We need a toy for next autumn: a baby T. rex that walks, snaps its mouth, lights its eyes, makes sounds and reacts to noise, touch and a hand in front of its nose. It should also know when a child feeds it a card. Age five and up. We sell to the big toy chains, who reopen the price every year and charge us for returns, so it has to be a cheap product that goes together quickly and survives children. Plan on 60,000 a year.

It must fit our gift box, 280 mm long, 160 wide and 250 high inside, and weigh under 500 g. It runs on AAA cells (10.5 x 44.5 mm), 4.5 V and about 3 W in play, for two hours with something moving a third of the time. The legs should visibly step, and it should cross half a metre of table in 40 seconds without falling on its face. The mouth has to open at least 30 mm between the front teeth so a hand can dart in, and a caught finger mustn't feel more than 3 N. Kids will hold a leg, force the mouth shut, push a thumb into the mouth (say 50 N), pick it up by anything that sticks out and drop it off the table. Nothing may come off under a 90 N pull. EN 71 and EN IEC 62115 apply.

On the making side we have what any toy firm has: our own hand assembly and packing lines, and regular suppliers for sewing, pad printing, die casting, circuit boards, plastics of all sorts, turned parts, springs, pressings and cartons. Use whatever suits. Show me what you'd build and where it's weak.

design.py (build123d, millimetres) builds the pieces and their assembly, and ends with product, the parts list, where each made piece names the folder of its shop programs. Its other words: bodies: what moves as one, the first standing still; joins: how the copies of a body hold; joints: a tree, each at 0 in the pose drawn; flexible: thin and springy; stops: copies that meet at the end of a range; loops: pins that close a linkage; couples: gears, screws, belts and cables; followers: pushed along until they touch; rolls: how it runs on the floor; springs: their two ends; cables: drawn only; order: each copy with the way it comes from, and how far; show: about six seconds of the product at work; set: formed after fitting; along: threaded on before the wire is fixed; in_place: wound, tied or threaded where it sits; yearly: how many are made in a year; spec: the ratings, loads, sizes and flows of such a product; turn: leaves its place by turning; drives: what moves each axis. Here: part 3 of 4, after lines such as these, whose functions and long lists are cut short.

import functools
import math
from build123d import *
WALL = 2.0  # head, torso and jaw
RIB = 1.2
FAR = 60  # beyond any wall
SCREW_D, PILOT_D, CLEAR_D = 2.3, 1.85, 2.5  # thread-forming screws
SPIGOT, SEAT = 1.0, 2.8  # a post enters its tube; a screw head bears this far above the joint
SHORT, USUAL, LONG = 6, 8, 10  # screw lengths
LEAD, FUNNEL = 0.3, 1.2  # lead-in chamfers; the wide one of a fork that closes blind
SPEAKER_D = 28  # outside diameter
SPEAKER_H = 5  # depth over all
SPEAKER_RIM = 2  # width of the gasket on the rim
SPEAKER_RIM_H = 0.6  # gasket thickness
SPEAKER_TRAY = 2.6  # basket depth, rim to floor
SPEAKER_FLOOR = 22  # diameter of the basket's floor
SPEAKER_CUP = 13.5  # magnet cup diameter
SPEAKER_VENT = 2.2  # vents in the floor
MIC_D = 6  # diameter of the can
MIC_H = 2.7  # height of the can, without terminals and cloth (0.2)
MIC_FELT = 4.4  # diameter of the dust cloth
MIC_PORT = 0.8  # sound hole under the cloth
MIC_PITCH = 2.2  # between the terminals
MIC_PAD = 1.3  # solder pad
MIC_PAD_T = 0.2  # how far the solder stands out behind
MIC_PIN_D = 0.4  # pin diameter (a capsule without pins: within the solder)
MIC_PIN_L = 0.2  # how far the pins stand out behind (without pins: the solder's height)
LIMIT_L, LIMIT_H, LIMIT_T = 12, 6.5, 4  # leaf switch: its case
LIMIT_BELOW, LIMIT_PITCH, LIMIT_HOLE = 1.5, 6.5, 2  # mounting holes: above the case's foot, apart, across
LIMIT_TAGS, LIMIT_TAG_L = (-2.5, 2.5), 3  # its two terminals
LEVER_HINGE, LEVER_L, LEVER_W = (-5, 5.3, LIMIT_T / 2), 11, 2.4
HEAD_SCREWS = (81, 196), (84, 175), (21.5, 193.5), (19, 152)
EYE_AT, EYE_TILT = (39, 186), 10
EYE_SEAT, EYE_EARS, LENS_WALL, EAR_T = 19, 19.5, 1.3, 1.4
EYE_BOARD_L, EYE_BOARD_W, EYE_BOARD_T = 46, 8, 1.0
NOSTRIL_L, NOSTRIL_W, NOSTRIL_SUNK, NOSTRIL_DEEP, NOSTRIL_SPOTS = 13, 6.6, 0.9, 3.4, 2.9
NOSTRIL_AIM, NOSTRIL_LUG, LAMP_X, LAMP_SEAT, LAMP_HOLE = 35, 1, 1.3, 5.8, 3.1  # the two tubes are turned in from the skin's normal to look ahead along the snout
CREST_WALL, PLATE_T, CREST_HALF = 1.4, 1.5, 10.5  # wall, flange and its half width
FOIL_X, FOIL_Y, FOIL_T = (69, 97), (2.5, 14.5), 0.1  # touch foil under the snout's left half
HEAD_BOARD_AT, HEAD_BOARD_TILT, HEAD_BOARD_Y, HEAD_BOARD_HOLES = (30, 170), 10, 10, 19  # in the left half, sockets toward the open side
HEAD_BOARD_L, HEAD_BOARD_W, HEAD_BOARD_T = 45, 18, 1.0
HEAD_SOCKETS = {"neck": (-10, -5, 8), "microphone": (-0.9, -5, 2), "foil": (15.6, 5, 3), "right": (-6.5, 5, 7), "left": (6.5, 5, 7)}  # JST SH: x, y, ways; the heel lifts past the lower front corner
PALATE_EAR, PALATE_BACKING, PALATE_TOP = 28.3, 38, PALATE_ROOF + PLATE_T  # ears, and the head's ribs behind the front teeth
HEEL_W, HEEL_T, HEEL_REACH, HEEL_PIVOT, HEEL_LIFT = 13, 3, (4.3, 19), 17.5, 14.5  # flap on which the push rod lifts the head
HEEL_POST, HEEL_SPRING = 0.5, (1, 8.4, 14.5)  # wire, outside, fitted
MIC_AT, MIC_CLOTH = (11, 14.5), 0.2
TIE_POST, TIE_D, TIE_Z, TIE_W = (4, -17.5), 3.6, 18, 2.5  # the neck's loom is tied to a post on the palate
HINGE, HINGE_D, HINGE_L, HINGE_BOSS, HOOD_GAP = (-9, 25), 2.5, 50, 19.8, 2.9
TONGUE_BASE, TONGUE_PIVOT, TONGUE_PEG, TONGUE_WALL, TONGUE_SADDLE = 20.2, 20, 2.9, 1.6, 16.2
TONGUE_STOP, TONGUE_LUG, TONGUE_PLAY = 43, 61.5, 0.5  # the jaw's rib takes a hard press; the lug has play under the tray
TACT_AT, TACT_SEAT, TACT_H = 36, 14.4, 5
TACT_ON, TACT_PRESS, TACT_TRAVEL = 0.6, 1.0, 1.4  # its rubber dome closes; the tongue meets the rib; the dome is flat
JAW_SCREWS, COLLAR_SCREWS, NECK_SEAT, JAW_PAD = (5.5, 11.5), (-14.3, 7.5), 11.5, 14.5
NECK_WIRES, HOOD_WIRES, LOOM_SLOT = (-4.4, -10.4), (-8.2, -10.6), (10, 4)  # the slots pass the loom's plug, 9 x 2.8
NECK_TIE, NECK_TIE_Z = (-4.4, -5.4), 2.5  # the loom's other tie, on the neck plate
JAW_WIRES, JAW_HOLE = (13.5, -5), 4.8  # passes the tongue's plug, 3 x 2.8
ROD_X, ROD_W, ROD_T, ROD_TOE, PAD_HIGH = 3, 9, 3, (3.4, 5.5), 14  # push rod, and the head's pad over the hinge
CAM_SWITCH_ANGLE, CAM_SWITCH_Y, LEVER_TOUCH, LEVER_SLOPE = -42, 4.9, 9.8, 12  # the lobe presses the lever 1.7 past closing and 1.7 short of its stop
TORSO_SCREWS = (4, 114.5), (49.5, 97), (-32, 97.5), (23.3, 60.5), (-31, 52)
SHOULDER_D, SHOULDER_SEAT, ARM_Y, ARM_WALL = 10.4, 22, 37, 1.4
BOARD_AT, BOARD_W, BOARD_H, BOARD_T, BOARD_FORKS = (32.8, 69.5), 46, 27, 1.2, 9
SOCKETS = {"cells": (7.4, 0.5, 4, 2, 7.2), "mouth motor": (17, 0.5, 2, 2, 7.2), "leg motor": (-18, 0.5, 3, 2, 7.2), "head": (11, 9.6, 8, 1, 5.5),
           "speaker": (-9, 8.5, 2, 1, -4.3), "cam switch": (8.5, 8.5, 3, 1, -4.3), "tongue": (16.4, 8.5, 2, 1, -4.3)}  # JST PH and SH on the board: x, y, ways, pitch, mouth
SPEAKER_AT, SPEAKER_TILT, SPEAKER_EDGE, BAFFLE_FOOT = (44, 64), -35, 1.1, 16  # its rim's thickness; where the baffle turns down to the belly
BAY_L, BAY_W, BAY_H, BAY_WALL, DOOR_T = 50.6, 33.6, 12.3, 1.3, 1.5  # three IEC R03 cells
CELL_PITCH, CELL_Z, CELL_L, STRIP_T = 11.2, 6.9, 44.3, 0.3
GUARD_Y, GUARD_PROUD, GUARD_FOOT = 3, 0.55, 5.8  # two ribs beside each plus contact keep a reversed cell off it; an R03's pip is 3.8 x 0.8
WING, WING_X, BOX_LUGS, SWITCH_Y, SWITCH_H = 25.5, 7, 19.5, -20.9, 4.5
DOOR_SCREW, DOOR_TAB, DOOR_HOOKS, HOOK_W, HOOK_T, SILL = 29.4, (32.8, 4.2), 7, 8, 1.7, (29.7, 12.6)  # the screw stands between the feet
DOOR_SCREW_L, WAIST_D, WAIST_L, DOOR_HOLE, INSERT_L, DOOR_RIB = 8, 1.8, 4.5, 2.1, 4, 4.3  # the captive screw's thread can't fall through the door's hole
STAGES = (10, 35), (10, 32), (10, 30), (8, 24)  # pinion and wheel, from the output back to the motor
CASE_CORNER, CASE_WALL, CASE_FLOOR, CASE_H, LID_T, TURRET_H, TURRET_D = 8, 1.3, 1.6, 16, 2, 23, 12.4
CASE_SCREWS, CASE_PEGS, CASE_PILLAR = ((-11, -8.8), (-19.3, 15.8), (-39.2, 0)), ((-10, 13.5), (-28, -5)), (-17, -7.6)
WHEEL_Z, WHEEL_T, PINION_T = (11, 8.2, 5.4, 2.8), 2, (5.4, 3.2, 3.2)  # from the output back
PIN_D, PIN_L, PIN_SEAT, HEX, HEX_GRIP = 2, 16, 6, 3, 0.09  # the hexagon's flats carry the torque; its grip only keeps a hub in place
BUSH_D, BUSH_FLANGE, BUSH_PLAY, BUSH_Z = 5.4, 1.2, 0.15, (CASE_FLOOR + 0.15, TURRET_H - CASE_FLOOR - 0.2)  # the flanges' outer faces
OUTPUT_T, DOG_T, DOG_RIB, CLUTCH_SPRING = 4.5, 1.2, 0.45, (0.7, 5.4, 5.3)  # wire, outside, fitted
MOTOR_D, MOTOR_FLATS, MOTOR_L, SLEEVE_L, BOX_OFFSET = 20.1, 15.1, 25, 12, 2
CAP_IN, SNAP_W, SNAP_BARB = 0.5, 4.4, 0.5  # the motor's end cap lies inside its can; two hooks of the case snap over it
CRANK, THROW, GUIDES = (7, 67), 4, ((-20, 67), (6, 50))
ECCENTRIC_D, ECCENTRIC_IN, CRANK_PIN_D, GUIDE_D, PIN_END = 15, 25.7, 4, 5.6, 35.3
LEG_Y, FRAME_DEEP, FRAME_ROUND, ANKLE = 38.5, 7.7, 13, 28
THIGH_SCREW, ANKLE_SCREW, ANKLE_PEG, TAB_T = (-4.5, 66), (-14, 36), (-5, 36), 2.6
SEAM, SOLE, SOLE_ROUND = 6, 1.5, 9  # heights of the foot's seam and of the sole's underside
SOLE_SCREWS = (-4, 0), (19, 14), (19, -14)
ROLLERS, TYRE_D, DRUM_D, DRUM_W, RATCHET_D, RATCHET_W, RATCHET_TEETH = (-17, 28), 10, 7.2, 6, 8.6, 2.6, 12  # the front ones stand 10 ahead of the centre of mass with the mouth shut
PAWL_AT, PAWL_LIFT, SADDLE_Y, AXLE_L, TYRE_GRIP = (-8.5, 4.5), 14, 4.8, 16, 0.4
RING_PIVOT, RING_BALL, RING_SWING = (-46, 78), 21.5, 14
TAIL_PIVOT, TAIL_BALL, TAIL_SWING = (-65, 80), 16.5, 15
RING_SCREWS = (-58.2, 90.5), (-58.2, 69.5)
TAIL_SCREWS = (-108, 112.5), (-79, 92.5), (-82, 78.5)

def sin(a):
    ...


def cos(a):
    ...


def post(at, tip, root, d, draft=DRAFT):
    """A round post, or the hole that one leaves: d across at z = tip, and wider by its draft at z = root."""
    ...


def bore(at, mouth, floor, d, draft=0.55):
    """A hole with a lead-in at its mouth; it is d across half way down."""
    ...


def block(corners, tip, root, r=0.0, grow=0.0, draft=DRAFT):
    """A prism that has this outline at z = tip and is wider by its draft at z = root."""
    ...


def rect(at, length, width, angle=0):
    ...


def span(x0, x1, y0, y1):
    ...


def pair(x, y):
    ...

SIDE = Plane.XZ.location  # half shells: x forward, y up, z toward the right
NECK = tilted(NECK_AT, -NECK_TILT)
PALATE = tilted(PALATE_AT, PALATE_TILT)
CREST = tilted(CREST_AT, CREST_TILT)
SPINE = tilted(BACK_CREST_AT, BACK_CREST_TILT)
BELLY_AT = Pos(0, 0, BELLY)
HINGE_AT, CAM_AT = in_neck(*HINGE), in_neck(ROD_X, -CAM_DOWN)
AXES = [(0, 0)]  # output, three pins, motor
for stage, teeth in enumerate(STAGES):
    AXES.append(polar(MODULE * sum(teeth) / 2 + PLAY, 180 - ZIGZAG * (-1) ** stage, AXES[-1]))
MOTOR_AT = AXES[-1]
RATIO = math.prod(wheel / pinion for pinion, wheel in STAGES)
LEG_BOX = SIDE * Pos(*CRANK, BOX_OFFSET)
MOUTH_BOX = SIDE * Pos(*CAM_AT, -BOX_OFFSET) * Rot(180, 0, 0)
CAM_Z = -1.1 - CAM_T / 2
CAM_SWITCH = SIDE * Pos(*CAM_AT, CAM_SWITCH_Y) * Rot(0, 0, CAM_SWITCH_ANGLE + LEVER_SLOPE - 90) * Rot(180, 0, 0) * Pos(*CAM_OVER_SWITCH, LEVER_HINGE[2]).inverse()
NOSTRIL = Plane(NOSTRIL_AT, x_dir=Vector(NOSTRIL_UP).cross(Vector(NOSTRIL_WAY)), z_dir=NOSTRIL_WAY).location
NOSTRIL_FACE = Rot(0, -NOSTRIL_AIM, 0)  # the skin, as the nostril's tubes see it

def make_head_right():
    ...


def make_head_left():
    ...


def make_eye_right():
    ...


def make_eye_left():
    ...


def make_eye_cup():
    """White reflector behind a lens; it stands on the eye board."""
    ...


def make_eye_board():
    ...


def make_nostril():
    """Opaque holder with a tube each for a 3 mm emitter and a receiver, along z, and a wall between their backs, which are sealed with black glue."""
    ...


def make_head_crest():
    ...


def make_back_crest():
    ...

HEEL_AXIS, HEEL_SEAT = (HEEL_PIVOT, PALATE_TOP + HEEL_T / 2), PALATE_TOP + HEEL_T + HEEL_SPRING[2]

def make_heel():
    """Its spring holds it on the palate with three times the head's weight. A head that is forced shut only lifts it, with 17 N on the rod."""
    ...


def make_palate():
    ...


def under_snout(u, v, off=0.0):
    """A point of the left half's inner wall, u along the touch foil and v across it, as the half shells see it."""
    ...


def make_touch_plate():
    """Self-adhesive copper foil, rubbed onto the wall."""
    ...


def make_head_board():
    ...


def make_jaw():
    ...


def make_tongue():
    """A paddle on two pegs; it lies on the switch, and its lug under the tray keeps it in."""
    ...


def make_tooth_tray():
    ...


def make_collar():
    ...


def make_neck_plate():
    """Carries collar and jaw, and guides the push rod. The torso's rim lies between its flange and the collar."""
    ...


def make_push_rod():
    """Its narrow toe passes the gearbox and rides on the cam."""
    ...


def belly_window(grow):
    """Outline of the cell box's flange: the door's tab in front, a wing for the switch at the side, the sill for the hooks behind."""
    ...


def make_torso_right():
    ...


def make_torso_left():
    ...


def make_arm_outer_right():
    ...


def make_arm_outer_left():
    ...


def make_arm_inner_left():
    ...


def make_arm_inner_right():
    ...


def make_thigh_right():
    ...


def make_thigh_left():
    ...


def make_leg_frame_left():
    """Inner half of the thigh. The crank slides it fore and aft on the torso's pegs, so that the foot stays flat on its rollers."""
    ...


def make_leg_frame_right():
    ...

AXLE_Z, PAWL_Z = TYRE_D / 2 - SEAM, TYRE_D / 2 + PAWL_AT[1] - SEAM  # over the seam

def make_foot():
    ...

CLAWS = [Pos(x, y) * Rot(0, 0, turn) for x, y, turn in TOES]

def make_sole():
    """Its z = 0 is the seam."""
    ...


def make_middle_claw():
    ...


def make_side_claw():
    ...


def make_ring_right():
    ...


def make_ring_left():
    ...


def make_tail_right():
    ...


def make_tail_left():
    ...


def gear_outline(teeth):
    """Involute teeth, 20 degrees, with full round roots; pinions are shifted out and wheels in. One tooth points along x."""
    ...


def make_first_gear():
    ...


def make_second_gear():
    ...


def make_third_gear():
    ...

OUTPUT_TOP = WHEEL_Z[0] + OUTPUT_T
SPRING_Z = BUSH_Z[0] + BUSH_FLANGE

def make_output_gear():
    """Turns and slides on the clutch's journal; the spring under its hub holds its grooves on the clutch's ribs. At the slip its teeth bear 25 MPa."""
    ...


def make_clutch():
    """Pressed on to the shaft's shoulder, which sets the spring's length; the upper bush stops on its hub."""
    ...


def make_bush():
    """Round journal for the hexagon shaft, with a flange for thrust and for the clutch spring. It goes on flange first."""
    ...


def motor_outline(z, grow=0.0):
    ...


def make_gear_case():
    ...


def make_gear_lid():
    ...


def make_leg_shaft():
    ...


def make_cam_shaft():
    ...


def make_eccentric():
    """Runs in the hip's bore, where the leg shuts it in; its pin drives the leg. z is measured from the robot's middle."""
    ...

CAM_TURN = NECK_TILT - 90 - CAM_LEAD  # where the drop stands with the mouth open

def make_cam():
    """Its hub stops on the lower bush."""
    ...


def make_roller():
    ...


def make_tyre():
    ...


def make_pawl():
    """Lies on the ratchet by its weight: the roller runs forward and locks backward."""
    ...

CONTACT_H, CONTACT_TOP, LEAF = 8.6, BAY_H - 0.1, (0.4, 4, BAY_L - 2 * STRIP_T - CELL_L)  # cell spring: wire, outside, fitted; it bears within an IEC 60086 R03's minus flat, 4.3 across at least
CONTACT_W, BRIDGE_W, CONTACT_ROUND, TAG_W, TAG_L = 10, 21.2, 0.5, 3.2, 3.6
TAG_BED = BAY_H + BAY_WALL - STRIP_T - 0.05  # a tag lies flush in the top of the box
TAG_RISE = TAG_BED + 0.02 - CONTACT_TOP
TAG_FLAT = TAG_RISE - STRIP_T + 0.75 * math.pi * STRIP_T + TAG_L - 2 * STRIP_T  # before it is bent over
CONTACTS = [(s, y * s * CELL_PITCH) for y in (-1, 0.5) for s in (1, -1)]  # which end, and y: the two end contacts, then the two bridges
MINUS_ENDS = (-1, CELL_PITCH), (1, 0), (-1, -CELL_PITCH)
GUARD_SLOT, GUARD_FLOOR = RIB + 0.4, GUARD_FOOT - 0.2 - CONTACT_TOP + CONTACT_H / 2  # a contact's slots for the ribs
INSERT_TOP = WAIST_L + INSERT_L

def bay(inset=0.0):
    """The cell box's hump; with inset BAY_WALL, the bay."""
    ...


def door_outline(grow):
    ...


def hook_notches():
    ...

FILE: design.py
def make_cell_box():
    end, wall_y = BAY_L / 2, BAY_W / 2 + BAY_WALL
    with BuildPart() as box:
        add([bay(), block(belly_window(0), 0, DOOR_T, draft=0), post((DOOR_SCREW, 0), INSERT_TOP, DOOR_T, 6.8), block(rect((0, SWITCH_Y), 11.2, 6.8), 4.4, DOOR_T),
             *[block(rect((s * BOX_LUGS, t * (wall_y + 1)), 4.6, 3), WALL + 0.4, WALL + 1.95, draft=0) for s in (1, -1) for t in (1, -1)]])
        add(block(span(-SILL[0], -end - 0.4, -SILL[1], SILL[1]), DOOR_T + HOOK_T + 0.3, DOOR_T, 0, -0.15, 2).cut(  # a rim round the hooks stiffens the sill
            *[block(span(-end - 3.3, -end, s * DOOR_HOOKS - HOOK_W / 2 - 0.3, s * DOOR_HOOKS + HOOK_W / 2 + 0.3), DOOR_T - 1, FAR, draft=0) for s in (1, -1)]))
        add([bay(BAY_WALL), block(door_outline(0.25), DOOR_T, -1), *hook_notches()], mode=Mode.SUBTRACT)
        add([block(rect((0, s * CELL_PITCH / 2), 30, 1), CELL_Z + 2, BAY_H + 0.5) for s in (1, -1)])  # between the cells
        add([block(rect((s * end, -s * CELL_PITCH / 2), 2, 1), DOOR_T + 3, BAY_H + 0.5, draft=0.5) for s in (1, -1)])  # between the contacts
        add([block(rect((s * (end - 1.5), y * CELL_PITCH + t * (GUARD_Y + 1.1)), 2, 1.2), BAY_H - 1.3, BAY_H + 0.5, draft=0) for s in (1, -1) for y, t in ((1, 1), (-1, -1), (-s, s), (0, -s))])  # hold the contacts
        add([block(rect((-s * end, y + t * GUARD_Y), 2 * (STRIP_T + GUARD_PROUD), RIB), GUARD_FOOT, BAY_H + 0.5, draft=0.55) for s, y in MINUS_ENDS for t in (1, -1)])
        add([bore((DOOR_SCREW, 0), INSERT_TOP, WAIST_L, 3.3), bore((DOOR_SCREW, 0), DOOR_T, WAIST_L, 2.8),  # an M2.5 heat-set insert, 3.5 over its knurl, goes in from behind
             block(rect((0, SWITCH_Y), 8.8, 4.6), DOOR_T, 7, draft=0), block(rect((0, SWITCH_Y), 5, 2.5), -1, 3, draft=0),
             *[block(rect((s * (end - 0.35), y), 0.7, TAG_W + 0.4), BAY_H + 2, BAY_H - 0.5, draft=0) for s, y in CONTACTS],
             *[block(rect((s * (end - 2), y), 4, TAG_W + 0.4), TAG_BED, FAR, draft=0) for s, y in CONTACTS]], mode=Mode.SUBTRACT)
    return box.part


def make_cell_door():
    """Two wide hooks, with ribs between the cells from them to the screw's end. The screw is driven through its hole once, and then hangs in it by its waist."""
    under, top = DOOR_T + 0.1, DOOR_T + 0.1 + HOOK_T
    with BuildPart() as door:
        add(block(door_outline(0), 0, DOOR_T, 0.6, draft=0))
        for s in (1, -1):
            with BuildSketch(Plane.XZ.offset(s * DOOR_HOOKS)):
                with Locations((-BAY_L / 2, 0)):
                    Polygon((1.3, 0), (1.3, DOOR_T), (-0.6, top), (LEAD - 3, top), (-3, top - LEAD), (-3, under), (-1 - LEAD, under), (-1, under - LEAD), (-1, 0), align=None)
            extrude(amount=HOOK_W / 2, both=True)
        add([block(rect((0, s * CELL_PITCH / 2), BAY_L - 4, RIB), DOOR_RIB, DOOR_T, draft=0) for s in (1, -1)])
        add(bore((DOOR_SCREW, 0), 0, DOOR_T + 1, DOOR_HOLE, 0), mode=Mode.SUBTRACT)
    return door.part


def guard_slots(width):
    """Where a contact passes the ribs, from left to right; a bridge has slots at both cells, since it serves either end."""
    return [y + t * GUARD_Y for y in ([0] if width < CELL_PITCH else [-CELL_PITCH / 2, CELL_PITCH / 2]) for t in (-1, 1)]


def contact(width, bent=True):
    """Its tag passes through the top of the box and is bent over there."""
    t, foot = STRIP_T, CONTACT_H / 2
    with BuildPart() as plate:
        with BuildSketch():
            RectangleRounded(width, CONTACT_H, CONTACT_ROUND)
            with Locations((0, foot)):
                Rectangle(TAG_W, TAG_RISE - t if bent else TAG_FLAT, align=(Align.CENTER, Align.MIN))
            with Locations(*[(x, GUARD_FLOOR) for x in guard_slots(width)]):
                Rectangle(GUARD_SLOT, CONTACT_H, align=(Align.CENTER, Align.MIN), mode=Mode.SUBTRACT)
        extrude(amount=t)
        if bent:
            with BuildSketch(Plane.YZ):
                with Locations((foot + TAG_RISE - t, 2 * t)):
                    Circle(2 * t)
                    Circle(t, mode=Mode.SUBTRACT)
                    Rectangle(1, 1, align=(Align.MIN, Align.MAX), mode=Mode.INTERSECT)
                with Locations((foot + TAG_RISE, 2 * t)):
                    Rectangle(t, TAG_L - 2 * t, align=(Align.MIN, Align.MIN))
            extrude(amount=TAG_W / 2, both=True)
    return plate.part


def make_bridge_contact():
    return contact(BRIDGE_W)


def make_end_contact():
    return contact(CONTACT_W)


def coil(wire, outside, length):
    with BuildPart() as spring:
        with BuildSketch():
            Circle(outside / 2)
            Circle(outside / 2 - wire, mode=Mode.SUBTRACT)
        extrude(amount=length)
    return spring.part


def make_cell_spring():
    return coil(*LEAF)


def make_clutch_spring():
    return coil(*CLUTCH_SPRING)


def make_heel_spring():
    return coil(*HEEL_SPRING)


def make_main_board():
    with BuildPart() as board:
        with BuildSketch() as plan:
            Rectangle(BOARD_W, BOARD_H)
            with GridLocations(BOARD_W, 2 * BOARD_FORKS, 2, 2):
                RectangleRounded(3, RIB + 0.5, 0.5, mode=Mode.SUBTRACT)
            ends = plan.vertices().group_by(Axis.X)
            fillet(ends[0] + ends[-1], 0.9)  # the notches' round mouths lead the forks in
        extrude(amount=BOARD_T)
    return board.part


# ---------------------------------------------------------------- bought parts
def pan_screw(d, length, head, high, point=True, washer=0.0):
    """Pan head with a cross recess; the origin is under the head."""
    nose = [(0.1 * d, -length), (d / 2, 0.8 * d - length)] if point else [(d / 2 - 0.3, -length), (d / 2, 0.3 - length)]
    brim = [(washer / 2, 0), (washer / 2, 0.5), (head / 2, 0.5)] if washer else [(head / 2, 0)]
    with BuildPart() as screw:
        with BuildSketch(Plane.XZ):
            Polygon((0, -length), *nose, (d / 2, 0), *brim, (head / 2, 0.55 * high), (head / 3, high), (0, high), align=None)
        revolve(axis=Axis.Z)
        with Locations((0, 0, high)):
            Box(head * 0.55, 0.55, 1.8, mode=Mode.SUBTRACT)
            Box(0.55, head * 0.55, 1.8, mode=Mode.SUBTRACT)
    return screw.part


def make_screw():
    return pan_screw(SCREW_D, USUAL, 4.37, 1.9)


def make_long_screw():
    return pan_screw(SCREW_D, LONG, 4.37, 1.9)


def make_washer_screw():
    return pan_screw(SCREW_D, SHORT, 4.37, 1.9, washer=8.4)


def make_door_screw():
    with BuildPart() as screw:
        add(pan_screw(2.5, DOOR_SCREW_L, 5, 2.1, point=False))
        add(post((0, 0), 0, -WAIST_L, 3, 0) - post((0, 0), 1, -FAR, WAIST_D, 0), mode=Mode.SUBTRACT)
    return screw.part


def make_door_insert():
    with BuildPart() as insert:
        add(post((0, 0), 0, -INSERT_L, 3.5, 0))
        Cylinder(1.25, FAR, mode=Mode.SUBTRACT)
    return insert.part


def dowel(d, length):
    with BuildPart() as pin:
        add(Solid.make_cylinder(d / 2, length))
        chamfer(pin.edges().filter_by(GeomType.CIRCLE), d / 10)
    return pin.part


def make_gear_pin():
    return dowel(PIN_D, PIN_L)


def make_axle():
    return dowel(PIN_D, AXLE_L)


def make_hinge_pin():
    return dowel(HINGE_D, HINGE_L)


def make_motor():
    """Size 130: the can's front on z = 0."""
    with BuildPart() as motor:
        extrude(Face(motor_outline(0)), MOTOR_L - 5, dir=(0, 0, -1))
        fillet(motor.faces().sort_by(Axis.Z)[-1].edges(), 0.9)
        extrude(Face(motor_outline(5 - MOTOR_L, -CAP_IN)), 5, dir=(0, 0, -1))  # end cap
        add([post((0, 0), 0, 1.6, 6.1, 0), post((0, 0), -MOTOR_L, -MOTOR_L - 1.5, 6.1, 0)])
        add(post((0, 0), -2.6, 3, 2.04, 0), mode=Mode.SUBTRACT)
        add([block(rect((s * 6.6, 0), 0.4, 2), -MOTOR_L, -MOTOR_L - 3, draft=0) for s in (1, -1)])  # terminals
    return motor.part


def make_motor_shaft():
    with BuildPart() as shaft:
        add(Solid.make_cylinder(1, 11.5, Plane.XY.offset(-2.5)))
        chamfer(shaft.edges().sort_by(Axis.Z)[-1], 0.2)
    return shaft.part


def make_motor_pinion():
    with BuildPart() as pinion:
        extrude(gear_outline(STAGES[-1][0]), 3, dir=(0, 0, 1))
        Cylinder(0.985, FAR, mode=Mode.SUBTRACT)
    return pinion.part


def make_cell():
    with BuildPart() as cell:
        add(Solid.make_cylinder(5.15, CELL_L - 1.2))
        chamfer(cell.edges().filter_by(GeomType.CIRCLE), 0.4)
        add(post((0, 0), CELL_L - 1.2, CELL_L, 3.7, 0))
    return cell.part


def make_speaker_basket():
    a, b, g = SPEAKER_D / 2 - SPEAKER_RIM - 0.8, SPEAKER_FLOOR / 2, -SPEAKER_RIM_H
    with BuildPart() as basket:
        with BuildSketch(Plane.XZ):  # 0.5 mm sheet, pressed to a tray with a flat rim
            with BuildLine():
                Polyline((0, -SPEAKER_TRAY), (b, -SPEAKER_TRAY), (a, g), (SPEAKER_D / 2, g), (SPEAKER_D / 2, g - 0.5), (a + 0.5, g - 0.5), (b + 0.4, -SPEAKER_TRAY - 0.5), (0, -SPEAKER_TRAY - 0.5), close=True)
            make_face()
        revolve(axis=Axis.Z)
        with PolarLocations((SPEAKER_CUP + SPEAKER_FLOOR) / 4, 6):
            Cylinder(SPEAKER_VENT / 2, 100, mode=Mode.SUBTRACT)
        with Locations((0, 0, -SPEAKER_H)):
            Cylinder(SPEAKER_CUP / 2, SPEAKER_H - SPEAKER_TRAY, align=(Align.CENTER, Align.CENTER, Align.MIN))  # the magnet in its cup
        fillet(basket.edges().group_by(Axis.Z)[0], 0.5)
    return basket.part

def make_speaker_cone():
    a, g, c = SPEAKER_D / 2 - SPEAKER_RIM, -SPEAKER_RIM_H, SPEAKER_CUP * 0.36
    roll, low = 0.07 * SPEAKER_D, -SPEAKER_TRAY + 0.6
    with BuildPart() as cone:
        with BuildSketch(Plane.XZ):  # rim, roll, cone and dome: one curve drawn twice, 0.25 mm apart
            with BuildLine():
                for up in (0, 0.25):
                    Line((a - 0.02, g + up), (a - 0.8, g + up))
                    ThreePointArc((a - 0.8, g + up), (a - 0.8 - roll / 2, g + up + 0.1 * roll), (a - 0.8 - roll, g + up))
                    Line((a - 0.8 - roll, g + up), (c, low + up))
                    ThreePointArc((c, low + up), (c / 2, low + up + 0.19 * c), (0, low + up + 0.25 * c))
                Line((a - 0.02, g), (a - 0.02, g + 0.25))
                Line((0, low + 0.25 * c), (0, low + 0.25 * c + 0.25))
            make_face()
        revolve(axis=Axis.Z)
    return cone.part


def make_speaker_gasket():
    with BuildPart() as gasket:
        Cylinder(SPEAKER_D / 2, SPEAKER_RIM_H, align=(Align.CENTER, Align.CENTER, Align.MAX))
        Cylinder(SPEAKER_D / 2 - SPEAKER_RIM, SPEAKER_RIM_H, align=(Align.CENTER, Align.CENTER, Align.MAX), mode=Mode.SUBTRACT)
    return gasket.part


def make_speaker_terminals():
    wide = (SPEAKER_FLOOR - SPEAKER_CUP) / 2 - 0.6
    with BuildPart() as terminals:
        with Locations((0, -(SPEAKER_FLOOR + SPEAKER_CUP) / 4, -SPEAKER_TRAY - 0.5)):
            Box(SPEAKER_CUP * 0.38, wide, 0.6, align=(Align.CENTER, Align.CENTER, Align.MAX))
        with Locations((-SPEAKER_CUP * 0.1, -(SPEAKER_FLOOR + SPEAKER_CUP) / 4, -SPEAKER_TRAY - 1.1), (SPEAKER_CUP * 0.1, -(SPEAKER_FLOOR + SPEAKER_CUP) / 4, -SPEAKER_TRAY - 1.1)):
            Cylinder(min(wide, SPEAKER_CUP * 0.2) * 0.4, 0.2, align=(Align.CENTER, Align.CENTER, Align.MAX))  # solder
    return terminals.part


def make_mic_can():
    with BuildPart() as can:
        Cylinder(MIC_D / 2, MIC_H, align=(Align.CENTER, Align.CENTER, Align.MIN))
        fillet(can.edges().group_by(Axis.Z)[-1], 0.25)
        fillet(can.edges().group_by(Axis.Z)[0], 0.15)  # the edge is rolled over the board
        Cylinder(MIC_D / 2 - 0.6, 0.2, align=(Align.CENTER, Align.CENTER, Align.MIN), mode=Mode.SUBTRACT)
        with Locations((0, 0, 0.2)):
            Cylinder(MIC_D / 2 - 0.2, MIC_H - 0.4, align=(Align.CENTER, Align.CENTER, Align.MIN), mode=Mode.SUBTRACT)
        with Locations((0, 0, MIC_H)):
            Cylinder(MIC_PORT / 2, 1, mode=Mode.SUBTRACT)
    return can.part


def make_mic_cloth():
    with BuildPart() as cloth:
        with Locations((0, 0, MIC_H)):
            Cylinder(MIC_FELT / 2, 0.2, align=(Align.CENTER, Align.CENTER, Align.MIN))
    return cloth.part


def make_mic_board():
    with BuildPart() as board:
        with Locations((0, 0, 0.2)):
            Cylinder(MIC_D / 2 - 0.2, 0.4, align=(Align.CENTER, Align.CENTER, Align.MIN))
    return board.part


def make_mic_terminals():
    with BuildPart() as terminals:
        with Locations((-MIC_PITCH / 2, 0, 0.2), (MIC_PITCH / 2, 0, 0.2)):
            Cylinder(MIC_PAD / 2, MIC_PAD_T + 0.2, align=(Align.CENTER, Align.CENTER, Align.MAX))
            Cylinder(MIC_PIN_D / 2, MIC_PIN_L + 0.2, align=(Align.CENTER, Align.CENTER, Align.MAX))
        with Locations((MIC_PITCH / 2, 0, 0.2)):  # the track that joins ground to the can
            Box(MIC_D / 2 - 0.6 - MIC_PITCH / 2, MIC_PAD / 2, 0.05, align=(Align.MIN, Align.CENTER, Align.MAX))
    return terminals.part


def make_cable_tie():
    """Drawn tight round its post and the wires beside it, and cut off."""
    with BuildPart() as tie:
        with BuildSketch():
            with Locations((0, -TIE_D / 2)):
                SlotCenterToCenter(TIE_D, TIE_D + 2, rotation=90)
                SlotCenterToCenter(TIE_D, TIE_D, rotation=90, mode=Mode.SUBTRACT)
        extrude(amount=TIE_W)
        with Locations((0, TIE_D / 2 + 2.3, TIE_W / 2)):
            Box(5, 3.6, 4.7)
    return tie.part


def make_infrared():
    """3 mm leaded case; the flange on z = 0."""
    with BuildPart() as lamp:
        add(post((0, 0), 1, 5.16, 3, 0))
        fillet(lamp.edges().sort_by(Axis.Z)[-1], 1.4)
        add([post((0, 0), 0, 1, 3.8, 0), block(rect((0, 0), 3, 0.5), 0, -4, draft=0)])
    return lamp.part


def make_power_switch():
    with BuildPart() as body:
        add([block(rect((0, 0), 8.2, 4), 0, 1, draft=0), block(rect((0, 0), 8.6, 4.4), 0.8, SWITCH_H, draft=0), *[block(rect((x, 0), 0.6, 0.4), 0, -3.2, draft=0) for x in (-2, 0, 2)]])
        add([block(rect((s * 4.1, 0), 0.3, 1.1), 1, -3, draft=0) for s in (1, -1)])  # the frame's legs
        add(block(rect((0, 0), 4.2, 1.7), 3.5, 5, draft=0), mode=Mode.SUBTRACT)
    return body.part


def make_power_slider():
    with BuildPart() as lever:
        add(block(rect((-1, 0), 2, 1.5), 3.55, 8.5, draft=0))
    return lever.part


def make_tongue_switch():
    with BuildPart() as body:
        add([block(rect((0, 0), 6, 6), 0, 3.5, draft=0), *[block(rect((0, s * 2.25), 9, 0.7), 0, 0.3, draft=0) for s in (1, -1)]])
        add(post((0, 0), 2.4 - TACT_TRAVEL, 4, 3.7, 0), mode=Mode.SUBTRACT)
    return body.part


def make_tongue_button():
    with BuildPart() as button:
        add(post((0, 0), 2.5, TACT_H, 3.5, 0))
        chamfer(button.edges().sort_by(Axis.Z)[-1], 0.15)
    return button.part


def make_limit_case():
    """Leaf switch in a case: the lever bends one leaf onto the other, and then both on together."""
    with BuildPart() as case:
        with Locations((0, LIMIT_H / 2 - LIMIT_BELOW, LIMIT_T / 2)):
            Box(LIMIT_L, LIMIT_H, LIMIT_T)
        chamfer(case.edges().filter_by(Axis.Z), 0.4)
        with Locations((-LIMIT_PITCH / 2, 0, LIMIT_T / 2), (LIMIT_PITCH / 2, 0, LIMIT_T / 2)):
            Cylinder(LIMIT_HOLE / 2, LIMIT_T, mode=Mode.SUBTRACT)
        with Locations(LEVER_HINGE):
            Cylinder(0.65, LEVER_W + 0.2, mode=Mode.SUBTRACT)  # groove for the lever's hinge
    return case.part


def make_limit_lever():
    """Along x from its hinge."""
    with BuildPart() as lever:
        with BuildSketch():
            Circle(0.6)
            with Locations((LEVER_L / 2, 0)):
                SlotCenterToCenter(LEVER_L, 0.4)
        extrude(amount=LEVER_W / 2, both=True)
    return lever.part


def make_limit_terminals():
    with BuildPart() as tabs:
        with Locations(*[(x, -LIMIT_BELOW - LIMIT_TAG_L / 2, LIMIT_T / 2) for x in LIMIT_TAGS]):
            Box(0.3, LIMIT_TAG_L, 1.5)
    return tabs.part


# ---------------------------------------------------------------- where the copies stand
OVER = Rot(180, 0, 0)
UPRIGHT = Rot(90, 0, 0)


def on_side(s, p, out, turn=0):
    """A place out from the middle plane with its z outward: s is 1 on the right and -1 on the left."""
    return SIDE * Pos(*p, s * out) * Rot(0, 0, turn) * Rot(90 - 90 * s, 0, 0)


def swung(pivot, angle):
    return Pos(pivot[0], 0, 0) * Rot(0, 0, angle) * Pos(-pivot[0], 0, 0)


def facing(at, way, x=(0, -1, 0)):
    return Plane(at, x_dir=x, z_dir=way).location


BOXES = LEG_BOX, MOUTH_BOX
PHASES = [0]  # of each gear, so that a tooth meets a gap
for (pinion, wheel), a, b in zip(STAGES, AXES, AXES[1:]):
    line = math.degrees(math.atan2(b[1] - a[1], b[0] - a[0]))
    PHASES.append(line + 180 + 180 / pinion - (PHASES[-1] - line) * wheel / pinion)
GEARS = [Pos(*p, z) * Rot(0, 0, a) for p, z, a in zip(AXES[1:], (*WHEEL_Z[1:], 2.2), PHASES[1:])]
RIGHT_LEG, LEFT_LEG = LEGS = Pos(THROW, -LEG_Y, 0), Pos(-THROW, LEG_Y, 0)
RIGHT_ARM, LEFT_ARM = Pos(0, -ARM_Y, 0) * SIDE, Pos(0, ARM_Y, 0) * SIDE
FEET = [leg * Pos(0, 0, SEAM) for leg in LEGS]
WHEELS = [foot * Pos(x, 0, AXLE_Z) * UPRIGHT for foot in FEET for x in ROLLERS]
PAWLS = [wheel * Pos(*PAWL_AT) for wheel in WHEELS]
RING = swung(RING_PIVOT, RING_SWING) * SIDE
TAIL = swung(RING_PIVOT, RING_SWING) * swung(TAIL_PIVOT, TAIL_SWING) * SIDE
CUPS = [on_side(s, EYE_AT, EYE_SEAT - 2 * EAR_T, EYE_TILT) for s in (1, -1)]
NOSE = Plane(SIDE * NOSTRIL)
WINDOWS = [facing(*[(v.X, s * v.Y, v.Z) for v in (NOSE.origin, NOSE.z_dir, NOSE.x_dir)]) for s in (1, -1)]
NOSTRILS = [window * NOSTRIL_FACE.inverse() for window in WINDOWS]
RECEIVERS, EMITTERS = ([place * Pos(LAMP_X, lamp * s * NOSTRIL_SPOTS, -LAMP_SEAT - 1) for place, s in zip(NOSTRILS, (1, -1))] for lamp in (1, -1))
HEAD_BOARD = SIDE * Pos(*HEAD_BOARD_AT, -HEAD_BOARD_Y) * Rot(0, 0, HEAD_BOARD_TILT)
TIES = PALATE * Pos(*TIE_POST, TIE_Z) * Rot(0, 0, 180), NECK * Pos(*NECK_TIE, NECK_TIE_Z)
SPEAKER = facing((SPEAKER_AT[0], 0, SPEAKER_AT[1]), (cos(SPEAKER_TILT), 0, sin(SPEAKER_TILT)))
BOARD = facing((BOARD_AT[0], 0, BOARD_AT[1]), (-1, 0, 0))
MICROPHONE = PALATE * Pos(*MIC_AT, PALATE_TOP + MIC_H + MIC_CLOTH) * OVER
POWER = BELLY_AT * Pos(0, SWITCH_Y, DOOR_T + SWITCH_H) * OVER
TACT = NECK * Pos(TACT_AT, 0, TACT_SEAT)
LEVER = CAM_SWITCH * Pos(*LEVER_HINGE) * Rot(0, 0, LEVER_SLOPE)


def at_end(s, y, z, inward=0.0):
    """A place on an end wall of the cell bay, facing in."""
    return BELLY_AT * facing((s * (BAY_L / 2 - inward), y, z), (-s, 0, 0), (0, -s, 0))


SCREWS = {"leg box": [LEG_BOX * Pos(*p, CASE_H + LID_T) for p in CASE_SCREWS],
          "mouth box": [MOUTH_BOX * Pos(*p, CASE_H + LID_T) for p in CASE_SCREWS],
          "collar": [NECK * Pos(*p, NECK_SEAT - PLATE_T) * OVER for p in pair(*COLLAR_SCREWS)],
          "torso": [SIDE * Pos(*p, SEAT) for p in TORSO_SCREWS],
          "head": [SIDE * Pos(*p, SEAT) for p in HEAD_SCREWS],
          "head board": [HEAD_BOARD * Pos(s * HEAD_BOARD_HOLES, 0, HEAD_BOARD_T) for s in (1, -1)],
          "ring": [RING * Pos(*p, SEAT) for p in RING_SCREWS],
          "tail": [TAIL * Pos(*p, SEAT) for p in TAIL_SCREWS],
          **{f"{name} sole": [foot * Pos(*p, 0.5 - PLATE_T) * OVER for p in SOLE_SCREWS] for name, foot in zip(("right", "left"), FEET)},
          **{f"{name} thigh": [leg * on_side(s, THIGH_SCREW, SEAT), leg * on_side(s, ANKLE_SCREW, SEAT + TAB_T / 2 + 0.1)] for name, leg, s in zip(("right", "left"), LEGS, (1, -1))}}
LONG_SCREWS = [cup * Pos(s * EYE_EARS, 0, -EYE_BOARD_T) * OVER for cup in CUPS for s in (1, -1)] + [NECK * Pos(*p, NECK_SEAT - PLATE_T) * OVER for p in pair(*JAW_SCREWS)]
WASHER_SCREWS = [on_side(s, p, PIN_END) for s in (1, -1) for p in GUIDES] + [PALATE * Pos(HEEL_POST, 0, HEEL_SEAT)]

if __name__ == "__main__":
    eye_cup, eye_board, nostril, infrared = make_eye_cup(), make_eye_board(), make_nostril(), make_infrared()
    cable_tie = make_cable_tie()
    foot, sole, middle_claw, side_claw = make_foot(), make_sole(), make_middle_claw(), make_side_claw()
    roller, tyre, pawl, axle = make_roller(), make_tyre(), make_pawl(), make_axle()
    gear_case, gear_lid, gear_pin, bush, clutch, clutch_spring = make_gear_case(), make_gear_lid(), make_gear_pin(), make_bush(), make_clutch(), make_clutch_spring()
    first_gear, second_gear, third_gear, output_gear = make_first_gear(), make_second_gear(), make_third_gear(), make_output_gear()
    motor, motor_shaft, motor_pinion, eccentric = make_motor(), make_motor_shaft(), make_motor_pinion(), make_eccentric()
    cell, cell_spring, bridge_contact, end_contact = make_cell(), make_cell_spring(), make_bridge_contact(), make_end_contact()
    screw, long_screw, washer_screw = make_screw(), make_long_screw(), make_washer_screw()
    assembly = Compound(children=[
        SIDE * make_torso_left(),  # Torso left-1
        SIDE * make_torso_right(),  # Torso right-1
        SPINE * make_back_crest(),  # Back crest-1
        RIGHT_ARM * make_arm_outer_right(),  # Right arm outer-1
        RIGHT_ARM * make_arm_inner_right(),  # Right arm inner-1
        LEFT_ARM * make_arm_outer_left(),  # Left arm outer-1
        LEFT_ARM * make_arm_inner_left(),  # Left arm inner-1
        NECK * make_collar(),  # Collar-1
        NECK * make_jaw(),  # Jaw-1
        NECK * make_tooth_tray(),  # Tooth tray-1
        NECK * make_tongue(),  # Tongue-1
        NECK * make_neck_plate(),  # Neck plate-1
        NECK * Pos(ROD_X, 0, 0) * make_push_rod(),  # Push rod-1
        TACT * make_tongue_switch(),  # Tongue switch-1
        TACT * make_tongue_button(),  # Tongue button-1
        SIDE * Pos(*HINGE_AT, -HINGE_L / 2) * make_hinge_pin(),  # Hinge pin-1
        SIDE * make_head_left(),  # Head left-1
        SIDE * make_head_right(),  # Head right-1
        CREST * make_head_crest(),  # Head crest-1
        PALATE * make_palate(),  # Palate-1
        PALATE * make_heel(),  # Heel-1
        PALATE * Pos(HEEL_POST, 0, PALATE_TOP + HEEL_T) * make_heel_spring(),  # Heel spring-1
        MICROPHONE * make_mic_can(),  # Microphone can-1
        MICROPHONE * make_mic_cloth(),  # Microphone cloth-1
        MICROPHONE * make_mic_board(),  # Microphone board-1
        MICROPHONE * make_mic_terminals(),  # Microphone terminals-1
        *[place * cable_tie for place in TIES],  # Cable tie
        SIDE * make_touch_plate(),  # Touch plate-1
        HEAD_BOARD * make_head_board(),  # Head board-1
        SIDE * make_eye_right(),  # Eye right-1
        SIDE * make_eye_left(),  # Eye left-1
        *[place * eye_cup for place in CUPS],  # Eye cup
        *[place * Pos(0, 0, -EYE_BOARD_T) * eye_board for place in CUPS],  # Eye board
        *[place * nostril for place in NOSTRILS],  # Nostril
        *[place * infrared for place in RECEIVERS],  # Infrared receiver
        *[place * infrared for place in EMITTERS],  # Infrared emitter
        RING * make_ring_left(),  # Tail ring left-1
        RING * make_ring_right(),  # Tail ring right-1
        TAIL * make_tail_left(),  # Tail left-1
        TAIL * make_tail_right(),  # Tail right-1
        RIGHT_LEG * SIDE * make_thigh_right(),  # Thigh right-1
        RIGHT_LEG * SIDE * make_leg_frame_right(),  # Leg frame right-1
        LEFT_LEG * SIDE * make_thigh_left(),  # Thigh left-1
        LEFT_LEG * SIDE * make_leg_frame_left(),  # Leg frame left-1
        *[place * foot for place in FEET],  # Foot
        *[place * sole for place in FEET],  # Sole
        *[place * CLAWS[0] * middle_claw for place in FEET],  # Middle claw
        *[place * toe * side_claw for place in FEET for toe in CLAWS[1:]],  # Side claw
        *[place * roller for place in WHEELS],  # Roller
        *[place * Pos(0, 0, RATCHET_W / 2) * tyre for place in WHEELS],  # Tyre
        *[place * Pos(0, 0, -AXLE_L / 2) * axle for place in WHEELS],  # Axle
        *[place * pawl for place in PAWLS],  # Pawl
        *[box * gear_case for box in BOXES],  # Gear case
        *[box * gear_lid for box in BOXES],  # Gear lid
        *[box * Pos(*p, 1) * gear_pin for box in BOXES for p in AXES[1:4]],  # Gear pin
        *[box * Pos(*MOTOR_AT) * motor for box in BOXES],  # Motor
        *[box * Pos(*MOTOR_AT) * motor_shaft for box in BOXES],  # Motor shaft
        *[box * GEARS[3] * motor_pinion for box in BOXES],  # Motor pinion
        *[box * GEARS[2] * first_gear for box in BOXES],  # First gear
        *[box * GEARS[1] * second_gear for box in BOXES],  # Second gear
        *[box * GEARS[0] * third_gear for box in BOXES],  # Third gear
        *[box * output_gear for box in BOXES],  # Output gear
        *[box * Pos(0, 0, OUTPUT_TOP) * clutch for box in BOXES],  # Clutch
        *[box * Pos(0, 0, SPRING_Z) * clutch_spring for box in BOXES],  # Clutch spring
        *[box * place * bush for box in BOXES for place in (Pos(0, 0, BUSH_Z[0]), Pos(0, 0, BUSH_Z[1]) * Rot(0, 180, 0))],  # Bush
        LEG_BOX * make_leg_shaft(),  # Leg shaft-1
        *[on_side(s, CRANK, 0, 90 - 90 * s) * eccentric for s in (1, -1)],  # Eccentric
        MOUTH_BOX * make_cam_shaft(),  # Cam shaft-1
        MOUTH_BOX * Pos(0, 0, CAM_Z) * Rot(0, 0, CAM_TURN) * make_cam(),  # Cam-1
        CAM_SWITCH * make_limit_case(),  # Cam switch-1
        CAM_SWITCH * make_limit_terminals(),  # Cam switch terminals-1
        LEVER * make_limit_lever(),  # Cam switch lever-1
        BOARD * make_main_board(),  # Main board-1
        SPEAKER * make_speaker_basket(),  # Speaker basket-1
        SPEAKER * make_speaker_cone(),  # Speaker cone-1
        SPEAKER * make_speaker_gasket(),  # Speaker gasket-1
        SPEAKER * make_speaker_terminals(),  # Speaker terminals-1
        BELLY_AT * make_cell_box(),  # Cell box-1
        BELLY_AT * make_cell_door(),  # Cell door-1
        BELLY_AT * Pos(DOOR_SCREW, 0, 0) * OVER * make_door_screw(),  # Door screw-1
        BELLY_AT * Pos(DOOR_SCREW, 0, INSERT_TOP) * make_door_insert(),  # Door insert-1
        POWER * make_power_switch(),  # Power switch-1
        POWER * make_power_slider(),  # Power slider-1
        *[at_end(s, y, CONTACT_TOP - CONTACT_H / 2) * end_contact for s, y in CONTACTS[:2]],  # End contact
        *[at_end(s, y, CONTACT_TOP - CONTACT_H / 2) * bridge_contact for s, y in CONTACTS[2:]],  # Bridge contact
        *[at_end(s, y, CELL_Z, STRIP_T) * cell_spring for s, y in MINUS_ENDS],  # Cell spring
        *[at_end(s, y, CELL_Z, STRIP_T + LEAF[2]) * cell for s, y in MINUS_ENDS],  # Cell
        *[place * screw for places in SCREWS.values() for place in places],  # Screw
        *[place * long_screw for place in LONG_SCREWS],  # Long screw
        *[place * washer_screw for place in WASHER_SCREWS],  # Washer screw
    ])


# ---------------------------------------------------------------- wiring
def spot(place, *p):
    return (place * Pos(*p)).position


def socket(name, k):
    """Where a wire leaves way k of a plug on the main board, and a point straight out from it."""
    x, y, ways, pitch, mouth = SOCKETS[name]
    return [spot(BOARD, x + (k - (ways - 1) / 2) * pitch, y, mouth + math.copysign(out, mouth)) for out in (0, 2.2)]


def head_socket(name, k):
    """The same on the head board."""
    x, y, ways = HEAD_SOCKETS[name]
    return [spot(HEAD_BOARD, x + k - (ways - 1) / 2, y, HEAD_BOARD_T + out) for out in (4.3, 8)]


def lead(d, colour, torso, head=()):
    """A wire through points of the torso and then of the head."""
    stops = [("torso", Vector(p)) for p in torso] + [("head", Vector(p)) for p in head]
    points = [p for _, p in stops]
    ways = [((b - p).normalized() if b != p else Vector()) + ((p - a).normalized() if a != p else Vector()) for a, p, b in zip(points[:1] + points, points, points[1:] + points[-1:])]
    return {"d": d, "finish": colour + " plastic", "through": [[body, [round(v, 2) for v in p], [round(v, 3) for v in way.normalized()]] for (body, p), way in zip(stops, ways)]}


def beside(points, k, step):
    """The way of the k-th wire of a flat bundle."""
    return [Vector(p) + Vector(step) * k for p in points]


def up_the_neck(k):
    """Wire k of the neck's loom: from the main board through the neck plate and its tie, past the hinge pin, out of the hood, in a slack bow to the palate's tie, and on to the head board."""
    dx, dy = 0.75 * (k % 3 - 1), 0.75 * (1 - k // 3)
    x, y = NECK_TIE[0], NECK_TIE[1] - TIE_D
    way = (2, -11, -29), (x, y - 1.5, -14), (*NECK_WIRES, -3), (x, y - 0.3, NECK_TIE_Z), (x, y - 0.3, NECK_TIE_Z + TIE_W), (-5.6, -10.4, 16), (-5.9, -10.6, 25), (*HOOD_WIRES, 33), (*HOOD_WIRES, 38)
    x, y = TIE_POST[0], TIE_POST[1] + TIE_D
    bow = (-22, -13, 20), (-15.5, -17, 25), (-9, -18, 21), (-5, -17, 14), (0, -15, 11.6), (x, y, TIE_Z - 2), (x, y, TIE_Z + TIE_W + 1), (0, -12, 27), (-12, -9, 29), (-26, -7, 27)
    return [*socket("head", k), *[spot(NECK, x + dx, y + dy, z) for x, y, z in way]], [*[spot(PALATE, x + dx, y + dy, z + dx * (z < TIE_Z - 3)) for x, y, z in bow], *head_socket("neck", k)[::-1]]


EYE_PADS = [(12 - 2 * k, 0) for k in range(3)]  # red, common and blue


def eye_pad(cup, k):
    return [spot(CUPS[cup], *EYE_PADS[k], -EYE_BOARD_T - out) for out in (0.3, 2.8)]


def infrared_pin(place, s):
    return [spot(place, s * 1.27, 0, -out) for out in (7, 4.1)]


def half_leads(n, side):
    """The seven wires of a head half to their one plug. The right half's lie in a loop, so that it is plugged in while the halves are 50 apart."""
    loop, to_eye, to_nose = {"right": ([(15, -6, 173), (8, -13, 170), (10, -22, 166), (19, -26, 164)], [(27, -19, 171), (33, -12, 178), (42, -9.5, 182)], [(32, -28, 165), (48, -26, 166), (60, -25, 176), (75, -19, 179)]),
                             "left": ([], [(37, -1.5, 179), (43, 4, 183), (47, 9, 184.5)], [(40, -3, 179), (50, 3, 184), (62, 9, 183), (76, 14, 181)])}[side]
    pins = [infrared_pin(lamps[n], s) for lamps in (EMITTERS, RECEIVERS) for s in (1, -1)]
    return [*[lead(0.7, colour, [], [*head_socket(side, k), *beside(loop, k, (0.6, 0, -0.5)), *beside(to_eye, k, (-0.6, 0, 0.6)), *eye_pad(n, k)[::-1]]) for k, colour in enumerate(("red", "black", "blue"))],
            *[lead(0.7, "violet", [], [*head_socket(side, k + 3), *beside(loop, k + 3, (0.6, 0, -0.5)), *beside(to_nose, k, (0.5, 0, -0.7)), *pin]) for k, pin in enumerate(pins)]]


def motor_tag(box, s):
    return [spot(box, MOTOR_AT[0] + s * 6.6, MOTOR_AT[1] + (1 if box is LEG_BOX else -1) * out, -MOTOR_L - 1.4) for out in (1.2, 4.5)]


def cell_tag(s):
    return [spot(at_end(s, -s * CELL_PITCH, CONTACT_TOP), 0, TAG_RISE + STRIP_T + up, out) for up, out in ((0.5, 2.2), (0.8, 5.5))]


def switch_pin(x):
    return [spot(POWER, x, 0, -out) for out in (3.4, 5.5)]


CABLES = [
    lead(1, "red", [*cell_tag(1), (16, -16, 56.3), (16.5, -22, 57.5), (19, -23, 63), (20, -17, 66), (19.8, -9, 66.5), (20, -4.5, 67.5), *socket("cells", 0)[::-1]]),
    lead(1, "black", [*cell_tag(-1), (-14, 13, 56.4), (0, 13, 56.5), (13, 11, 60), (18, 4, 69), (19.8, -4, 72), *socket("cells", 1)[::-1]]),
    *[lead(0.7, "green", [*switch_pin(-2 * k), *beside([(3, -22, 57.5), (10, -23, 59.5), (17, -23, 66.5), (20.5, -18, 70)], k, (0, -0.6, 0.8)), (20.5, -10.5 - 2 * k, 71), *socket("cells", 2 + k)[::-1]]) for k in (0, 1)],
    *[lead(1, colour, [*motor_tag(LEG_BOX, s), *way, (8, 20.5 + s * 0.6, 73), *socket("leg motor", 2 * k)[::-1]])
      for k, s, colour, way in ((0, 1, "orange", [(-12, 23, 77)]), (1, -1, "brown", [(-27, 23.5, 79), (-20, 22, 80), (-10, 20, 77)]))],
    *[lead(1, colour, [*motor_tag(MOUTH_BOX, -s), *way, (17, -21 - s * 0.7, 81), (20, -17 - s, 73), *socket("mouth motor", k)[::-1]])
      for k, s, colour, way in ((0, -1, "orange", [(6, -23.5, 101), (11, -22, 93)]), (1, 1, "brown", [(-9, -24, 105), (-2, -24, 106), (7, -25, 99)]))],
    *[lead(0.7, "yellow", [*socket("speaker", k), (42.5, 6 - 3 * k, 78.5), *[spot(SPEAKER, 2.7 * k - 1.35, -8.9, -out) for out in (6.5, 4.1)]]) for k in (0, 1)],
    *[lead(0.7, "grey", [*socket("cam switch", k), (44 + 2 * k, -10, 81.5 + 2 * k), *[spot(CAM_SWITCH, x, -LIMIT_BELOW - LIMIT_TAG_L + 1, z) for z in (-2, 1)]]) for k, x in enumerate(LIMIT_TAGS[::-1])],
    *[lead(0.7, "white", [*socket("tongue", k), *beside([(41.5, -14, 82), (36.5, -11, 91), (39, -7, 100)], k, (0, -0.8, 0)),
                          *[spot(NECK, JAW_WIRES[0] + dx, JAW_WIRES[1] + 0.4 - 0.8 * k, z) for dx, z in ((0, -5), (0, 2), (0, 12.5), (3.5, 16))],
                          *[spot(TACT, -out, 2.25 - 4.5 * k, 0.6) for out in (9, 4)]]) for k in (0, 1)],
    *[lead(0.7, colour, *up_the_neck(k)) for k, colour in enumerate(("orange", "black", "red", "blue", "violet", "grey", "green", "white"))],
    *half_leads(0, "right"), *half_leads(1, "left"),
    lead(0.7, "green", [], [*head_socket("foil", 1), (48, -0.5, 178), (53, 6.5, 179), (64, 10, 180), (73, 9, 191), *[spot(SIDE, *under_snout(0.15, 0.5, off)) for off in (3, FOIL_T + 0.3)]]),
    *[lead(0.7, "white", [], [*head_socket("microphone", k), *beside([(31, -2.5, 168.5), (36, -1, 171), (47, 3, 170.5), (56, 8, 171.5), (63, 13, 174)], k, (0, 0.5, 0.8)), *[spot(MICROPHONE, 2.2 * k - 1.1, 0, -out) for out in (3, 0.4)]]) for k in (0, 1)]]


# ---------------------------------------------------------------- the product
def names(piece, *numbers):
    return [f"{piece}-{n}" for n in numbers]


def screws(group):
    first = sum(map(len, list(SCREWS.values())[:list(SCREWS).index(group)]))
    return names("Screw", *range(first + 1, first + 1 + len(SCREWS[group])))


def axis_of(place):
    """The z axis of a place."""
    return list(Plane(place).z_dir)


def hinge(name, on, place, axis=None, **more):
    return {"name": name, "type": "hinge", "on": on, "moves": name, "at": list(place.position), "axis": axis or axis_of(place), **more}


def put(copies, way, travel=60):
    return {"put": [copies] if isinstance(copies, str) else copies, "from": list(way), "travel": travel}


def group(name, first, *steps):
    return {"group": name, "steps": [{"put": first}, *steps]}


def against(way):
    return [-v for v in way]


def made(folder, material="ABS", finish=None):
    return {"folder": folder, "material": material, "finish": finish or GREEN}


def gearbox(name, n, shaft):
    up, bushes = axis_of(BOXES[n - 1]), names("Bush", 2 * n - 1, 2 * n)
    return [group(f"{name} motor", [f"Motor-{n}", f"Motor shaft-{n}"], put(f"Motor pinion-{n}", up)),
            group(f"{name} shaft", [shaft], put(bushes[0], against(up))),
            group(name, [f"Gear case-{n}"], put(names("Gear pin", 3 * n - 2, 3 * n - 1, 3 * n), up), put(f"@{name} motor", against(up)), put(f"@{name} shaft", up, 80),
                  *[put(f"{piece}-{n}", up) for piece in ("Clutch spring", "First gear", "Second gear", "Third gear", "Output gear", "Clutch")],
                  put(bushes[1], up), put(f"Gear lid-{n}", up), put(screws(name), up), *[put("Cam-1", against(up))] * (n - 1))]


def head_side(name, n):
    inward, back = (0, 3 - 2 * n, 0), against(axis_of(WINDOWS[n - 1]))
    more = [{"put": ["Touch plate-1"], "path": [[0, 0, -2], [0, -60, 0]]}, put("Head board-1", inward), put(screws("head board"), inward)] * (n - 1)
    return [group(f"{name} nostril", [f"Nostril-{n}"], put([f"Infrared receiver-{n}", f"Infrared emitter-{n}"], against(axis_of(NOSTRILS[n - 1])))),
            group(f"{name} head", [f"Head {name}-1"], {"put": [f"@{name} nostril"], "path": [[3.5 * v for v in back], [60 * v for v in inward]]},
                  *[put(copy, inward) for copy in (f"Eye {name}-1", f"Eye cup-{n}", f"Eye board-{n}", names("Long screw", 2 * n - 1, 2 * n))], *more)]


def foot_steps(name, n):
    wheels = 2 * n - 1, 2 * n
    return [*[group(f"wheel {k}", [f"Roller-{k}"], put(f"Tyre-{k}", RIGHT), put(f"Axle-{k}", RIGHT)) for k in wheels],
            group(f"{name} foot", [f"Sole-{n}"], *[put(f"@wheel {k}", UP) for k in wheels], put(names("Pawl", *wheels), UP),
                  put([f"Middle claw-{n}", *names("Side claw", *wheels)], UP), put(f"Foot-{n}", UP), put(screws(f"{name} sole"), DOWN))]


def leg_steps(name, n, out):
    return [put(f"Eccentric-{n}", out), put(f"Leg frame {name}-1", out), put(names("Washer screw", 2 * n - 1, 2 * n), out),
            put(f"@{name} foot", out, 80), put(f"Thigh {name}-1", out), put(screws(f"{name} thigh"), out)]


GREEN, WHITE, NATURAL, GREY = "#5cc010 plastic", "#f2f2ee plastic", "#ece8dc plastic", "#8c8f92 plastic"
RIGHT, LEFT, UP, DOWN, NECK_UP = [0, -1, 0], [0, 1, 0], [0, 0, 1], [0, 0, -1], axis_of(NECK)
MOTOR = "small brushed DC motor 130, 3.7 V, 13000 rpm"

SLIDE_SWITCH, TACT_SWITCH = "slide switch SPDT, 8.6 x 4.4, 2 mm travel, lever 4", "tactile switch with a rubber dome 6 x 6 x 5, surface mount, 1.6 N, closes at 0.6 of 1.4 mm"
LEAF_SWITCH = "leaf switch in a case with lever, 12 x 6.5 x 4, normally open, 50 mA, 0.3 N, closes at 1.2 of 4.5 mm"
LOUDSPEAKER, CAPSULE = "small loudspeaker 28 x 5, 8 ohm, 0.5 W", "electret microphone capsule 6 x 2.7, solder pads, -42 dB"
SPEAKER_PARTS = [f"Speaker {part}-1" for part in ("basket", "cone", "gasket", "terminals")]
MIC_PARTS = [f"Microphone {part}-1" for part in ("can", "cloth", "board", "terminals")]
TRAIN = ("third", "Third gear"), ("second", "Second gear"), ("first", "First gear"), ("rotor", "Motor pinion")
DRIVES, SIDES = (("walk", 1), ("bite", 2)), (("right", 1), ("left", -1))
LOADED_RPM, MOTOR_TORQUE, MESH = 9500, 0.001, 0.9  # on 3.7 V, which the cells give at its 0.6 A; N m; efficiency of a stage
RATED, CLUTCH_SLIPS = round(MOTOR_TORQUE * RATIO * MESH ** len(STAGES), 3), 0.11  # N m at the output shaft
TONGUE_RANGE = [-math.degrees(TONGUE_PLAY / (TONGUE_LUG - TONGUE_PIVOT)), math.degrees(math.atan(TACT_PRESS / (TACT_AT - TONGUE_PIVOT)))]

product = {
    "name": "Interactive robot dinosaur toy",
    "yearly": 60000,
    "pieces": {
        **{name: made(name.lower().replace(" ", "_")) for name in (
            "Torso left", "Torso right", "Head left", "Head right", "Collar", "Jaw", "Right arm outer", "Right arm inner", "Left arm outer", "Left arm inner",
            "Tail ring left", "Tail ring right", "Tail left", "Tail right", "Thigh right", "Thigh left", "Leg frame right", "Leg frame left", "Foot", "Sole", "Cell box", "Cell door")},
        **{name: made(name.lower().replace(" ", "_"), finish=WHITE) for name in ("Head crest", "Back crest", "Palate", "Tooth tray", "Middle claw", "Side claw", "Eye cup")},
        **{name: made(name.lower().replace(" ", "_"), finish=GREY) for name in ("Neck plate", "Gear case", "Gear lid")},
        **{name: made(name.lower().replace(" ", "_"), "acetal (POM)", NATURAL) for name in ("First gear", "Third gear", "Clutch", "Bush", "Eccentric", "Cam", "Roller", "Heel")},
        **{name: made(name.lower().replace(" ", "_"), "PA6", NATURAL) for name in ("Second gear", "Output gear", "Pawl", "Push rod")},
        **{name: made(name.lower().replace(" ", "_"), "PC", "#1428dc plastic") for name in ("Eye right", "Eye left")},
        **{name: {**made(name.lower().replace(" ", "_"), "brass C260", "nickel"), "set": True} for name in ("End contact", "Bridge contact")},
        **{name: made(name.lower().replace(" ", "_"), "free-cutting steel 11SMnPb30", "steel") for name in ("Leg shaft", "Cam shaft")},
        **{name: made(name.lower().replace(" ", "_"), "FR4", "#1f6b35 plastic") for name in ("Main board", "Head board", "Eye board")},
        "Tongue": made("tongue", finish="#b8231c plastic"),
        "Nostril": made("nostril", finish="#15151a plastic"),
        "Tyre": made("tyre", "TPE", "black rubber"),
        "Touch plate": {"bought": "self-adhesive copper foil tape 12 x 0.1, 28 long", "material": "copper", "finish": "copper", "grams": 0.15, "flexible": True},
        "Heel spring": made("heel_spring", "spring steel", "steel"),
        "Clutch spring": made("clutch_spring", "spring steel", "steel"),
        "Cell spring": made("cell_spring", "spring steel", "nickel"),
        "Screw": {"bought": "TAPPING 2.3x8"},
        "Long screw": {"bought": "TAPPING 2.3x10"},
        "Washer screw": {"bought": "washer head tapping screw 2.3 x 6, washer 8.4", "material": "steel", "finish": "zinc steel", "grams": 0.5,
                         "threads": [{"male": True, "d": SCREW_D, "pitch": -0.8, "from": [0, 0, 0], "to": [0, 0, -SHORT]}]},
        "Door screw": {"bought": "captive pan head screw M2.5 x 8, cross recess, waisted to 1.8 over 4.5", "material": "steel", "finish": "zinc steel", "grams": 0.45,
                       "threads": [{"male": True, "d": 2.5, "pitch": 0.45, "from": [0, 0, -WAIST_L], "to": [0, 0, -DOOR_SCREW_L]}]},
        "Door insert": {"bought": "INSERT M2.5x4"},
        "Gear pin": {"bought": "ISO2338 2x16"},
        "Axle": {"bought": "ISO2338 2x16"},
        "Hinge pin": {"bought": "ISO2338 2.5x50"},
        "Cell": {"bought": "CELL AAA"},
        "Motor": {"bought": MOTOR, "material": "steel", "finish": "zinc steel", "grams": 16.6},
        "Motor shaft": {"bought": MOTOR, "material": "steel", "finish": "steel", "grams": 0.27},
        "Motor pinion": {"bought": "motor pinion, module 0.5, 8 teeth, for a 2 mm shaft", "material": "brass", "finish": "brass", "grams": 0.3},
        "Speaker basket": {"bought": LOUDSPEAKER, "material": "zinc steel", "finish": "zinc steel", "grams": 5.2},
        "Speaker cone": {"bought": LOUDSPEAKER, "material": "paper or polyester film", "finish": "black", "grams": 0.16, "flexible": True},
        "Speaker gasket": {"bought": LOUDSPEAKER, "material": "grey board", "finish": "grey", "grams": 0.08},
        "Speaker terminals": {"bought": LOUDSPEAKER, "material": "epoxy board with solder pads", "finish": "green", "grams": 0.03},
        "Microphone can": {"bought": CAPSULE, "material": "aluminium", "finish": "aluminium", "grams": 0.16},
        "Microphone cloth": {"bought": CAPSULE, "material": "polyester cloth", "finish": "black", "grams": 0.001},
        "Microphone board": {"bought": CAPSULE, "material": "glass epoxy board", "finish": "green", "grams": 0.084},
        "Microphone terminals": {"bought": CAPSULE, "material": "tinned copper", "finish": "tin", "grams": 0.004},
